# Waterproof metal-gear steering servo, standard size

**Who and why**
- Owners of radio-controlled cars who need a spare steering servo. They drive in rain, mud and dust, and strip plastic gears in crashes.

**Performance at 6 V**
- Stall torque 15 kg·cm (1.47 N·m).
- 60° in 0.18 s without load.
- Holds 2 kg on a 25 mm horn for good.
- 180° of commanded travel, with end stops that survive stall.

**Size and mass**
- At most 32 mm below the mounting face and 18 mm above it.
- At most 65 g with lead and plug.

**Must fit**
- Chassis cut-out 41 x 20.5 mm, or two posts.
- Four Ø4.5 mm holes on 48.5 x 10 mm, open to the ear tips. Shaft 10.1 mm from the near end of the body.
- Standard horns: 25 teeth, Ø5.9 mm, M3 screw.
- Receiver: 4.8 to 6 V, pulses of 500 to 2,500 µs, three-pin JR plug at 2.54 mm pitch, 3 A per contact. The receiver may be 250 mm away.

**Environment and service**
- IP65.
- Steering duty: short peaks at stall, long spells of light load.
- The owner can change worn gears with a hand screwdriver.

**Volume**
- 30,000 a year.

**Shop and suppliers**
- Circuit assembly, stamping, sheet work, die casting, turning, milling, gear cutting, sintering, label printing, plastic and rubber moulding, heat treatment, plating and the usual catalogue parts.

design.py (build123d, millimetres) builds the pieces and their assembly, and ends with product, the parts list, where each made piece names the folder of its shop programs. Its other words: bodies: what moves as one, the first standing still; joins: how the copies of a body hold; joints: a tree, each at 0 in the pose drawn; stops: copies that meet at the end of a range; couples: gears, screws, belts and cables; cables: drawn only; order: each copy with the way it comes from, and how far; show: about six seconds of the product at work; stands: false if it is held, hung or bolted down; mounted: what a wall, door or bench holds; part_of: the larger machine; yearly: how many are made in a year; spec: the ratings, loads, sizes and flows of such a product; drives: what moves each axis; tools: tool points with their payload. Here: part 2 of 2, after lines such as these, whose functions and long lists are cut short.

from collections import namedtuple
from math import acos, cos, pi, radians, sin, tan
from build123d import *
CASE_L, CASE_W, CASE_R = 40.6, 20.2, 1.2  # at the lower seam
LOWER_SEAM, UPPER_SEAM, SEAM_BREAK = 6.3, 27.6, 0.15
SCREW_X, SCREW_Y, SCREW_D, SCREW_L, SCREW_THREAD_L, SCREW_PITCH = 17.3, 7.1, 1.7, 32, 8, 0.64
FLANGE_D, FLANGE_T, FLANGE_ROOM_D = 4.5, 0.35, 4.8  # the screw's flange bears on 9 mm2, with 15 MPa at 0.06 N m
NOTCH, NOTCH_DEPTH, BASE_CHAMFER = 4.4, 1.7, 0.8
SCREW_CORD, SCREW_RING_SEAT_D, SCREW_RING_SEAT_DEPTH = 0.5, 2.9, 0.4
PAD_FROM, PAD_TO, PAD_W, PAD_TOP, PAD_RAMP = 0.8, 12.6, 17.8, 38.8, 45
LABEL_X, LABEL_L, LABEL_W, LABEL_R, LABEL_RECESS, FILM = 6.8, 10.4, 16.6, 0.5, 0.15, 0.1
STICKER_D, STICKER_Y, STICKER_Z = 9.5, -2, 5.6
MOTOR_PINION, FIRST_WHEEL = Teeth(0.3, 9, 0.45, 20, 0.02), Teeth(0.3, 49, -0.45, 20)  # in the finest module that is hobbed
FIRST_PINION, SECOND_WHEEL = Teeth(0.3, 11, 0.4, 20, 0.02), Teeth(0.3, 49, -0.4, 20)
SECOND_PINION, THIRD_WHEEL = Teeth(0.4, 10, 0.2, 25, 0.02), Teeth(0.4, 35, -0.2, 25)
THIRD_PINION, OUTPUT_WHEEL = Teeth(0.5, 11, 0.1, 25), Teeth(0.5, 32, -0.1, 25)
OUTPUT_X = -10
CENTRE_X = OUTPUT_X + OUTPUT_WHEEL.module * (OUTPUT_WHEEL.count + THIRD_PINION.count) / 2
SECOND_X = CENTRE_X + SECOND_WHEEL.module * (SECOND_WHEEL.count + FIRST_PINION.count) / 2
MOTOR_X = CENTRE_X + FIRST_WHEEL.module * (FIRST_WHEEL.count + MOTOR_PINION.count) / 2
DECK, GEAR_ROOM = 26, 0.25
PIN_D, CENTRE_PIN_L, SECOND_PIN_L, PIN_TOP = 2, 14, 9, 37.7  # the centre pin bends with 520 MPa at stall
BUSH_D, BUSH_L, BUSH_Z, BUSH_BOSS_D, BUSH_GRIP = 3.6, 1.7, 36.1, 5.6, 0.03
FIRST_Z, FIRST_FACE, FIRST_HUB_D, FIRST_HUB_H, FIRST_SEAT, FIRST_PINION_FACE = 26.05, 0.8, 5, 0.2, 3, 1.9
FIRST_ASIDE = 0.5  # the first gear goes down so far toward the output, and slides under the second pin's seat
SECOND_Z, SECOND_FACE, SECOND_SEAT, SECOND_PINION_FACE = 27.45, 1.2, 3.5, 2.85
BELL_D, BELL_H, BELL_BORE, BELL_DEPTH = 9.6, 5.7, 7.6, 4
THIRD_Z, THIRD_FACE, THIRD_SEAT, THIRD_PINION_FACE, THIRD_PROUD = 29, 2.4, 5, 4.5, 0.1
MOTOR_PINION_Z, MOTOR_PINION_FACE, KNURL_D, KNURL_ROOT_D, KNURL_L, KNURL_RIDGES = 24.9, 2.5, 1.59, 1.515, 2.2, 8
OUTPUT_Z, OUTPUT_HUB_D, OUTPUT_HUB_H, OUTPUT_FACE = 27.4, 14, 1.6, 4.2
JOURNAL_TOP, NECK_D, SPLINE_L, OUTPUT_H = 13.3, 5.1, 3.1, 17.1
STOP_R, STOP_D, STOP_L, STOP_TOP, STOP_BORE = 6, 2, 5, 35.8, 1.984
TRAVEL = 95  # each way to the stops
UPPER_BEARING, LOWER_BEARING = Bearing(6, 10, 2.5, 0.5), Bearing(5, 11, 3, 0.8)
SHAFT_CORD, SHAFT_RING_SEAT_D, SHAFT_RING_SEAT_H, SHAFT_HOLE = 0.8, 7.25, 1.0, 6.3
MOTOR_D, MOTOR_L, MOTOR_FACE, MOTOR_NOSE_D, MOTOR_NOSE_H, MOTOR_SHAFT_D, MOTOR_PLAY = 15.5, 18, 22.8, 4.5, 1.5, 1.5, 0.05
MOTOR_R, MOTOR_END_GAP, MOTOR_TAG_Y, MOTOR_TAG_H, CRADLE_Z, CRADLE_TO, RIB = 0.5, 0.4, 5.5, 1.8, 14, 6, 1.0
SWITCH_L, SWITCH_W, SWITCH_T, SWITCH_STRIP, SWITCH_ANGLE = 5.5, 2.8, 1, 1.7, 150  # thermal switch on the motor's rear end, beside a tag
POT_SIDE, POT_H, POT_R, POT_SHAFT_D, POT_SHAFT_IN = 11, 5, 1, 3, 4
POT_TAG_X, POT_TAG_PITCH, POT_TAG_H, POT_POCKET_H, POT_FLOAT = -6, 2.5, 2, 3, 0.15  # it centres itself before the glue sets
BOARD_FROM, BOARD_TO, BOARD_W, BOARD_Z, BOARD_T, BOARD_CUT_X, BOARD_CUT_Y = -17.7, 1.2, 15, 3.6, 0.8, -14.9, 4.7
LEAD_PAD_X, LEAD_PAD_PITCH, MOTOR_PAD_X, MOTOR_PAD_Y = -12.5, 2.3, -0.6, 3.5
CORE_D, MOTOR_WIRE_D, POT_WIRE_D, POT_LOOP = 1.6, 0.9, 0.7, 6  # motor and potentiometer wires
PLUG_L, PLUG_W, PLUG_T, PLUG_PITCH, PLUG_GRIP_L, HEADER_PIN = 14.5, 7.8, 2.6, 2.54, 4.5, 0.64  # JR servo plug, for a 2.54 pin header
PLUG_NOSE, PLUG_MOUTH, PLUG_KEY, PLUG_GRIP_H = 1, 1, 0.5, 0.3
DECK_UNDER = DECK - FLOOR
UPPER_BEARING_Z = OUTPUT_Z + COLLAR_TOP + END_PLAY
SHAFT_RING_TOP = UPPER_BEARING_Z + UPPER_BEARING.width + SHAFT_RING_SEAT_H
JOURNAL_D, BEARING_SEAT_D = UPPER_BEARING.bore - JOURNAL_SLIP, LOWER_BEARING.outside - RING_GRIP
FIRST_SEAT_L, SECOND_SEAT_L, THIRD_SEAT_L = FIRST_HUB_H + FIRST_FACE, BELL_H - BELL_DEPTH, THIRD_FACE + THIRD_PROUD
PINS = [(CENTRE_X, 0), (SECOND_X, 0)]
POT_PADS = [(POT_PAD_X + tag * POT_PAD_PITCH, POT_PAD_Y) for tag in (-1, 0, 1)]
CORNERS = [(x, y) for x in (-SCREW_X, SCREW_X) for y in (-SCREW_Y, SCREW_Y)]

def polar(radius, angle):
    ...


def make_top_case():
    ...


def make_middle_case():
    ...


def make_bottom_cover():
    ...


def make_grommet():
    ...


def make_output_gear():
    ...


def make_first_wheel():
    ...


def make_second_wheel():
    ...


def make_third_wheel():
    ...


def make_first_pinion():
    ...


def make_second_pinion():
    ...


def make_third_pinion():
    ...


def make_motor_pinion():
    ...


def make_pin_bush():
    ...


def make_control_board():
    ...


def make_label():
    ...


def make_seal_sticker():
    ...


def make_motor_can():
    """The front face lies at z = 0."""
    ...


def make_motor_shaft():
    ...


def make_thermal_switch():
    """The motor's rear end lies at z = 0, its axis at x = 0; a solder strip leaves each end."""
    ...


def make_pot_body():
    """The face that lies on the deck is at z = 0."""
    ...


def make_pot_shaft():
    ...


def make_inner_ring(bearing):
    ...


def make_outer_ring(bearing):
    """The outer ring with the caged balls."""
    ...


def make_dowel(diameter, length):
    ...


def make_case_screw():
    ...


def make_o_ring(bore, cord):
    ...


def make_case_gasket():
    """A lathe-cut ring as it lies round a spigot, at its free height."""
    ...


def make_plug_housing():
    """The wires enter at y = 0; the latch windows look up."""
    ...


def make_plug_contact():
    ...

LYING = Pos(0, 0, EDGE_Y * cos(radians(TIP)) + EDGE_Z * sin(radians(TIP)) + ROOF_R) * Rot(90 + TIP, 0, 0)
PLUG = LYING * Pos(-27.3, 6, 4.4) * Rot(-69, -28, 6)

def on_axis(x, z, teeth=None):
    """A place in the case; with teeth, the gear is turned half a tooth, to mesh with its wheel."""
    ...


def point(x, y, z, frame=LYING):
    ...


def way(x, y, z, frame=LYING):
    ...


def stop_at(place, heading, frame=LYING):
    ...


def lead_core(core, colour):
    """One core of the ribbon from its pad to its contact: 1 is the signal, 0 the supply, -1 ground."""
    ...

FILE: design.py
def motor_wire(side, colour):
    tag_z, bend = MOTOR_FACE - MOTOR_L - MOTOR_TAG_H + MOTOR_WIRE_D / 2, 4 * MOTOR_WIRE_D
    rise = Vector(MOTOR_X - MOTOR_TAG_Y - MOTOR_R, side * (MOTOR_TAG_Y + RIB), tag_z + bend)
    fall = Vector(MOTOR_PAD_X, side * MOTOR_PAD_Y, rise.Z)
    tag = [stop_at((MOTOR_X, side * MOTOR_TAG_Y, tag_z), (-2, side, 0))] if side < 0 else []  # the other wire starts at the thermal switch
    return {"d": MOTOR_WIRE_D, "finish": colour, "through": [
        *tag, stop_at((rise.X + bend, rise.Y, tag_z), (-1, 0, 0)), stop_at(rise, (0, 0, 1)),
        stop_at((rise + fall) / 2 + Vector(0, 0, (fall - rise).length / 2), fall - rise), stop_at(fall, (0, 0, -1)),
        stop_at((fall.X, fall.Y, BOARD_Z + BOARD_T), (0, 0, -1))]}


def switch_wire(colour):
    """From the motor's tag, under the thermal switch, to its far strip."""
    z, run = MOTOR_FACE - MOTOR_L - SWITCH_T - MOTOR_WIRE_D / 2, (SWITCH_L + SWITCH_STRIP) / 2
    middle = Vector(MOTOR_X, 0, z) + Vector(*polar(MOTOR_TAG_Y, radians(SWITCH_ANGLE)), 0)
    heading = Vector(*polar(1, radians(SWITCH_ANGLE + 90)), 0)
    return {"d": MOTOR_WIRE_D, "finish": colour, "through": [
        stop_at((MOTOR_X, MOTOR_TAG_Y, z), (-1, 0, 0)), stop_at(middle, heading), stop_at(middle + heading * run, heading)]}


def pot_wire(tag, colour):
    """From its tag in a loop, which lets the board be lifted out, to its pad."""
    y, top, bend, (pad_x, pad_y) = -tag * POT_TAG_PITCH, DECK_UNDER - POT_H - POT_TAG_H, 3.6 * POT_WIRE_D, POT_PADS[tag + 1]
    far, back = POT_TAG_X - POT_LOOP, top - 3 * bend
    return {"d": POT_WIRE_D, "finish": colour, "through": [
        stop_at((POT_TAG_X, y, top), (0, 0, -1)), stop_at((POT_TAG_X - bend, y, top - bend), (-1, 0, 0)),
        stop_at((far, y, top - bend), (-1, 0, 0)), stop_at((far - bend, y, top - 2 * bend), (0, 0, -1)), stop_at((far, y, back), (1, 0, 0)),
        stop_at((pad_x, (y + pad_y) / 2 + bend / 3, back - bend / 2), (0.2, 1, -0.7)), stop_at((pad_x, pad_y, BOARD_Z + BOARD_T), (0, 0, -1))]}


if __name__ == "__main__":
    bush, screw, gasket, contact = make_pin_bush(), make_case_screw(), make_case_gasket(), make_plug_contact()
    screw_ring = make_o_ring(SCREW_D, SCREW_CORD)
    assembly = Compound(children=[
        LYING * make_middle_case(),  # Middle case-1
        LYING * make_top_case(),  # Top case-1
        LYING * make_bottom_cover(),  # Bottom cover-1
        LYING * make_grommet(),  # Grommet-1
        on_axis(OUTPUT_X, OUTPUT_Z) * make_output_gear(),  # Output gear-1
        on_axis(OUTPUT_X - STOP_R, STOP_TOP - STOP_L) * make_dowel(STOP_D, STOP_L),  # Stop pin-1
        on_axis(CENTRE_X, THIRD_Z + THIRD_PINION_FACE) * make_third_wheel(),  # Third wheel-1
        on_axis(CENTRE_X, THIRD_Z + THIRD_PINION_FACE + THIRD_SEAT_L) * Rot(180, 0, 0) * make_third_pinion(),  # Third pinion-1
        on_axis(SECOND_X, SECOND_Z) * make_second_wheel(),  # Second wheel-1
        on_axis(SECOND_X, SECOND_Z + BELL_DEPTH, SECOND_PINION) * make_second_pinion(),  # Second pinion-1
        on_axis(CENTRE_X, FIRST_Z) * make_first_wheel(),  # First wheel-1
        on_axis(CENTRE_X, FIRST_Z) * make_first_pinion(),  # First pinion-1
        on_axis(MOTOR_X, MOTOR_PINION_Z) * make_motor_pinion(),  # Motor pinion-1
        on_axis(CENTRE_X, PIN_TOP - CENTRE_PIN_L) * make_dowel(PIN_D, CENTRE_PIN_L),  # Centre pin-1
        on_axis(SECOND_X, PIN_TOP - SECOND_PIN_L) * make_dowel(PIN_D, SECOND_PIN_L),  # Second pin-1
        on_axis(CENTRE_X, DECK - BUSH_L) * bush,  # Pin bush-1
        *[on_axis(x, BUSH_Z + BUSH_L) * Rot(180, 0, 0) * bush for x, _ in PINS],  # Pin bush
        on_axis(OUTPUT_X, UPPER_BEARING_Z) * make_inner_ring(UPPER_BEARING),  # Upper inner ring-1
        on_axis(OUTPUT_X, UPPER_BEARING_Z) * make_outer_ring(UPPER_BEARING),  # Upper outer ring-1
        on_axis(OUTPUT_X, OUTPUT_Z) * make_inner_ring(LOWER_BEARING),  # Lower inner ring-1
        on_axis(OUTPUT_X, OUTPUT_Z) * make_outer_ring(LOWER_BEARING),  # Lower outer ring-1
        on_axis(MOTOR_X, MOTOR_FACE) * make_motor_can(),  # Motor can-1
        on_axis(MOTOR_X, MOTOR_FACE) * make_motor_shaft(),  # Motor shaft-1
        on_axis(MOTOR_X, MOTOR_FACE - MOTOR_L) * Rot(0, 0, SWITCH_ANGLE) * make_thermal_switch(),  # Thermal switch-1
        on_axis(OUTPUT_X, DECK_UNDER) * make_pot_body(),  # Potentiometer body-1
        on_axis(OUTPUT_X, DECK_UNDER) * make_pot_shaft(),  # Potentiometer shaft-1
        on_axis(0, BOARD_Z) * make_control_board(),  # Control board-1
        on_axis(OUTPUT_X, SHAFT_RING_TOP - SHAFT_CORD / 2) * make_o_ring((JOURNAL_D + SHAFT_RING_SEAT_D) / 2 - SHAFT_CORD, SHAFT_CORD),  # Shaft ring-1
        *[on_axis(0, seam) * gasket for seam in (UPPER_SEAM, LOWER_SEAM)],  # Case gasket
        *[LYING * Pos(x, y, NOTCH_DEPTH + SCREW_RING_SEAT_DEPTH / 2) * screw_ring for x, y in CORNERS],  # Screw ring
        *[LYING * Pos(x, y, NOTCH_DEPTH) * Rot(180, 0, 0) * screw for x, y in CORNERS],  # Case screw
        on_axis(LABEL_X, PAD_TOP - LABEL_RECESS) * make_label(),  # Label-1
        LYING * Pos(CASE_L / 2, STICKER_Y, STICKER_Z) * Rot(0, 90, 0) * make_seal_sticker(),  # Seal sticker-1
        PLUG * make_plug_housing(),  # Plug housing-1
        *[PLUG * Pos(core * PLUG_PITCH, PLUG_L - PLUG_NOSE, 0) * contact for core in (-1, 0, 1)],  # Plug contact
    ])

MOTOR = "brushed DC motor 15.5 x 18, 6 V 3.1 A stall, 14600 rpm, 9.5 mN m, knurled 1.5 shaft"
POT = "servo potentiometer 5k linear, 11 mm, 220 deg, split acetal shaft"
JR_PLUG = "JR servo plug, 3 gold-plated crimp sockets at 2.54, 3 A"
# The pinions' bores are reamed oversize, since pressing on the wheels closes them. Manganese phosphate holds the grease on bores and flanks.
PLASTIC, BRASS, STEEL, HARD_STEEL = "PA6-GF30", "brass C360", "case-hardening steel 16MnCr5", "bearing steel 100Cr6"
BLACK, RUBBER = "#2b2b2a plastic", "black rubber"
OUT, IN = way(0, 0, 1), way(0, 0, -1)
SCREWS = [f"Case screw-{n}" for n in (1, 2, 3, 4)]
CONTACTS = [f"Plug contact-{n}" for n in (1, 2, 3)]

product = {
    "name": "Waterproof metal-gear servo, 15 kg cm",
    "yearly": 30000,
    "pieces": {
        "Top case": {"folder": "top_case", "material": PLASTIC, "finish": BLACK},
        "Middle case": {"folder": "middle_case", "material": PLASTIC, "finish": BLACK},
        "Bottom cover": {"folder": "bottom_cover", "material": PLASTIC, "finish": BLACK},
        "Grommet": {"folder": "grommet", "material": "rubber NBR", "finish": RUBBER},
        "Output gear": {"folder": "output_gear", "material": BRASS, "finish": "brass"},
        "First wheel": {"folder": "first_wheel", "material": BRASS, "finish": "brass"},
        "Second wheel": {"folder": "second_wheel", "material": BRASS, "finish": "brass"},
        "Third wheel": {"folder": "third_wheel", "material": BRASS, "finish": "brass"},
        "Motor pinion": {"folder": "motor_pinion", "material": BRASS, "finish": "brass"},
        "First pinion": {"folder": "first_pinion", "material": STEEL, "finish": "blackened steel"},
        "Second pinion": {"folder": "second_pinion", "material": STEEL, "finish": "blackened steel"},
        "Third pinion": {"folder": "third_pinion", "material": STEEL, "finish": "blackened steel"},
        "Pin bush": {"folder": "pin_bush", "material": BRASS, "finish": "brass"},
        "Control board": {"folder": "control_board", "material": "FR4", "finish": "green plastic"},
        "Label": {"folder": "label", "material": "PET", "finish": "#8583b0 plastic"},
        "Seal sticker": {"folder": "seal_sticker", "material": "PET", "finish": "#e6dc78 plastic"},
        "Centre pin": {"bought": f"ground pin {PIN_D} h6 x {CENTRE_PIN_L}, 60 HRC", "material": HARD_STEEL, "finish": "steel"},
        "Second pin": {"bought": f"ground pin {PIN_D} h6 x {SECOND_PIN_L}, 60 HRC", "material": HARD_STEEL, "finish": "steel"},
        "Stop pin": {"bought": f"hardened dowel pin ISO 8734 {STOP_D} m6 x {STOP_L}", "material": HARD_STEEL, "finish": "steel"},
        "Case screw": {"bought": f"washer-head screw for plastics {SCREW_D}x{SCREW_L}, flange {FLANGE_D}, PH0, part threaded, black zinc", "material": "steel",
                       "finish": "blackened steel",
                       "threads": [{"male": True, "d": SCREW_D, "pitch": -SCREW_PITCH, "from": [0, 0, SCREW_THREAD_L - SCREW_L], "to": [0, 0, -SCREW_L]}]},
        "Upper inner ring": {"bought": "ball bearing MR106 6x10x2.5", "material": "steel", "finish": "steel", "grams": 0.2},
        "Upper outer ring": {"bought": "ball bearing MR106 6x10x2.5", "material": "steel", "finish": "steel", "grams": 0.4},
        "Lower inner ring": {"bought": "ball bearing L-1150 5x11x3", "material": "steel", "finish": "steel", "grams": 0.3},
        "Lower outer ring": {"bought": "ball bearing L-1150 5x11x3", "material": "steel", "finish": "steel", "grams": 0.85},
        "Motor can": {"bought": MOTOR, "material": "steel", "finish": "zinc steel", "grams": 15.7},
        "Motor shaft": {"bought": MOTOR, "material": "steel", "finish": "steel", "grams": 0.3},
        "Thermal switch": {"bought": "thermal switch for battery packs, 5.5 x 2.8 x 1, opens at 85 C, 9 V 5 A, 10 mohm at most", "material": "PBT-GF30",
                           "finish": BLACK, "grams": 0.1},
        "Potentiometer body": {"bought": POT, "material": "PBT-GF30", "finish": "#2f6b4a plastic", "grams": 1.2},
        "Potentiometer shaft": {"bought": POT, "material": "acetal (POM)", "finish": BLACK, "grams": 0.1},
        "Shaft ring": {"bought": "O-ring 5.8x0.8 NBR", "material": "rubber NBR", "finish": RUBBER},
        "Case gasket": {"bought": "lathe-cut sealing ring 33x0.5x1.25 NBR 50 Shore A", "material": "rubber NBR", "finish": RUBBER},
        "Screw ring": {"bought": "O-ring 1.6x0.5 NBR", "material": "rubber NBR", "finish": RUBBER},
        "Plug housing": {"bought": JR_PLUG, "material": "PA6", "finish": "#37373a plastic", "grams": 0.2},
        "Plug contact": {"bought": JR_PLUG, "material": "phosphor bronze", "finish": "gold", "grams": 0.06},
    },
    "bodies": {
        "case": ["Middle case-1"],
        "output": ["Output gear-1", "Stop pin-1", "Upper inner ring-1", "Lower outer ring-1", "Potentiometer shaft-1"],
        "third gear": ["Third wheel-1", "Third pinion-1"],
        "second gear": ["Second wheel-1", "Second pinion-1"],
        "first gear": ["First wheel-1", "First pinion-1"],
        "rotor": ["Motor shaft-1", "Motor pinion-1"],
    },
    "joins": [
        *[[f"{gear} pinion-1", f"{gear} wheel-1", "press"] for gear in ("First", "Second", "Third")],
        ["Motor shaft-1", "Motor pinion-1", "press"],  # on the shaft's knurl
        ["Stop pin-1", "Output gear-1", "press"],
        # Only the outer rings are pressed in, each by its own face; the inner rings slide on, and shoulders trap them.
        ["Lower outer ring-1", "Output gear-1", "press"],
        ["Upper outer ring-1", "Top case-1", "press"],
        ["Second pin-1", "Middle case-1", "press"],  # it only has to stand while the case is shut: the seat's floor and the top case trap it
        ["Control board-1", "Middle case-1", "press"],  # on the two pegs
        ["Pin bush-1", "Middle case-1", "press"],
        ["Pin bush-2", "Top case-1", "press"],
        ["Pin bush-3", "Top case-1", "press"],
        ["Motor can-1", "Middle case-1", "glue"],
        ["Thermal switch-1", "Motor can-1", "glue"],
        ["Potentiometer body-1", "Middle case-1", "glue"],
        ["Label-1", "Top case-1", "glue"],
        ["Seal sticker-1", "Bottom cover-1", "glue"],
        ["Seal sticker-1", "Middle case-1", "glue"],
    ],
    # The controller uses 90 degrees each way; the stops lie 5 beyond.
    "joints": [
        {"name": "output", "type": "hinge", "on": "case", "moves": "output", "at": point(OUTPUT_X, 0, DECK), "axis": OUT, "range": [-TRAVEL, TRAVEL]},
        *[{"name": body, "type": "hinge", "on": "case", "moves": body, "at": point(x, 0, DECK), "axis": OUT}
          for body, x in (("third gear", CENTRE_X), ("second gear", SECOND_X), ("first gear", CENTRE_X), ("rotor", MOTOR_X))],
    ],
    "stops": [{"joint": "output", "at": end, "between": ["Stop pin-1", "Top case-1"]} for end in (-TRAVEL, TRAVEL)],
    "couples": [
        {"follows": "third gear", "drive": "output", "ratio": -OUTPUT_WHEEL.count / THIRD_PINION.count, "between": ["Third pinion-1", "Output gear-1"]},
        {"follows": "second gear", "drive": "third gear", "ratio": -THIRD_WHEEL.count / SECOND_PINION.count, "between": ["Second pinion-1", "Third wheel-1"]},
        {"follows": "first gear", "drive": "second gear", "ratio": -SECOND_WHEEL.count / FIRST_PINION.count, "between": ["First pinion-1", "Second wheel-1"]},
        {"follows": "rotor", "drive": "first gear", "ratio": -FIRST_WHEEL.count / MOTOR_PINION.count, "between": ["Motor pinion-1", "First wheel-1"]},
    ],
    # The motor is wound to give the 15 kg cm behind plug, lead, bridge and thermal switch; the servo is rated at a third, and turns 60 degrees in 0.18 s.
    # Holding the rated torque, which the gears' friction helps, takes 0.65 A and 0.8 W at most: the winding runs 50 K over the air.
    # The controller cuts the drive to a fifth when the output has stood blocked for 2 s, or when its own sensor passes 70 C.
    # Without any firmware, the thermal switch breaks the motor's current at 85 C.
    "drives": [{"joint": "output", "by": ["Motor can-1", "Motor shaft-1"], "rated": 0.495, "peak": 1.47, "speed": 335, "brake": False}],
    # The tool point is the end of a 25 mm horn, which the buyer fits; it holds 2 kg for good and stalls at 6.
    "tools": [{"on": "Output gear-1", "at": point(OUTPUT_X + 25, 0, OUTPUT_Z + OUTPUT_H), "payload_kg": 2}],
    # Rails: 6 V from the receiver on the red core, 2.9 A at stall (plug and 22 AWG cores bear 3 A), back on the brown core;
    #   3.3 V, 10 mA from the board's regulator for controller and potentiometer.
    # Motor: H-bridge Q1 to Q4 (12 A), two 26 AWG wires from J2, the red one through the thermal switch. Potentiometer: controller input PA6, three wires from RV1's pads.
    # Pulse: orange core to controller input PA2. There is no brake and no stop button: the drive stops with its supply.
    "cables": [
        lead_core(1, "#f5a81c plastic"), lead_core(0, "#d8382a plastic"), lead_core(-1, "#7d4f42 plastic"),
        motor_wire(1, "red plastic"), motor_wire(-1, "black plastic"), switch_wire("red plastic"),
        pot_wire(-1, "black plastic"), pot_wire(0, "yellow plastic"), pot_wire(1, "red plastic"),
    ],
    "order": [
        {"put": ["Middle case-1"]},
        {"put": ["Pin bush-1", "Second pin-1"], "from": OUT, "travel": 12},
        # Each gear's bore, thrust faces and teeth are greased as it goes in.
        {"group": "first gear", "steps": [{"put": ["First wheel-1"]}, {"put": ["First pinion-1"], "from": OUT, "travel": 4}]},
        {"put": ["@first gear"], "path": [way(-FIRST_ASIDE, 0, 0), way(0, 0, 14)]},
        {"put": ["Centre pin-1"], "from": OUT, "travel": 16},
        {"group": "motor", "steps": [{"put": ["Motor can-1", "Motor shaft-1"]}, {"put": ["Motor pinion-1"], "from": OUT, "travel": 5},
                                     {"put": ["Thermal switch-1"], "from": IN, "travel": 5}]},
        {"put": ["@motor"], "from": IN, "travel": 28},
        {"group": "second gear", "steps": [{"put": ["Second wheel-1"]}, {"put": ["Second pinion-1"], "from": OUT, "travel": 4}]},
        {"put": ["@second gear"], "from": OUT, "travel": 14},
        {"group": "output", "steps": [{"put": ["Output gear-1"]}, {"put": ["Stop pin-1"], "from": OUT, "travel": 16},
                                      {"put": ["Lower inner ring-1", "Lower outer ring-1"], "from": IN, "travel": 5}]},
        {"put": ["@output"], "from": OUT, "travel": 14},
        {"group": "third gear", "steps": [{"put": ["Third wheel-1"]}, {"put": ["Third pinion-1"], "from": IN, "travel": 4}]},
        {"put": ["@third gear"], "from": OUT, "travel": 18},
        {"put": ["Case gasket-1"], "from": OUT, "travel": 20},
        # The greased shaft ring goes into its gland first, and the bearing shuts it in.
        {"group": "top", "steps": [{"put": ["Top case-1"]}, {"put": ["Pin bush-2", "Pin bush-3", "Shaft ring-1"], "from": IN, "travel": 14},
                                   {"put": ["Upper inner ring-1", "Upper outer ring-1"], "from": IN, "travel": 14}]},
        {"put": ["@top"], "from": OUT, "travel": 20},
        # With the output at mid travel, the potentiometer is keyed into it and glued where its shaft puts it.
        {"put": ["Potentiometer body-1", "Potentiometer shaft-1"], "from": IN, "travel": 32},
        {"put": ["Grommet-1", "Control board-1"], "from": IN, "travel": 10},  # with the lead threaded through and all wires soldered
        {"group": "cover", "steps": [{"put": ["Bottom cover-1"]}, {"put": ["Case gasket-2"], "from": OUT, "travel": 4}]},
        {"put": ["@cover"], "from": IN, "travel": 10},
        # Each ring grips the plain shank under its screw's flange; the screws take 0.06 N m.
        *[step for n, screw in enumerate(SCREWS, 1) for step in (
            {"group": f"screw {n}", "steps": [{"put": [screw]}, {"put": [f"Screw ring-{n}"], "from": OUT, "travel": 34}]},
            {"put": [f"@screw {n}"], "from": IN, "travel": 36})],
        {"put": ["Label-1"], "from": OUT, "travel": 10},
        {"put": ["Seal sticker-1"], "from": way(1, 0, 0), "travel": 10},
        {"put": ["Plug housing-1", *CONTACTS], "from": way(0, 1, 0, PLUG), "travel": 15},
    ],
    "show": [
        {"move": {"output": 45}, "seconds": 0.8}, {"move": {"output": -45}, "seconds": 1.2},
        {"move": {"output": 90}, "seconds": 1.4}, {"move": {"output": -90}, "seconds": 1.8}, {"move": {"output": 0}, "seconds": 1},
    ],
    "stands": False,  # in use it is screwed down by its ears
    "mounted": ["Top case-1"],
    "part_of": "radio-controlled car",
    "spec": {
        "grams": 58,
        "volts": 6,
        "ip": 65,
        "loads": [{"joint": "output", "newton_metres": 1.47}],
    },
}
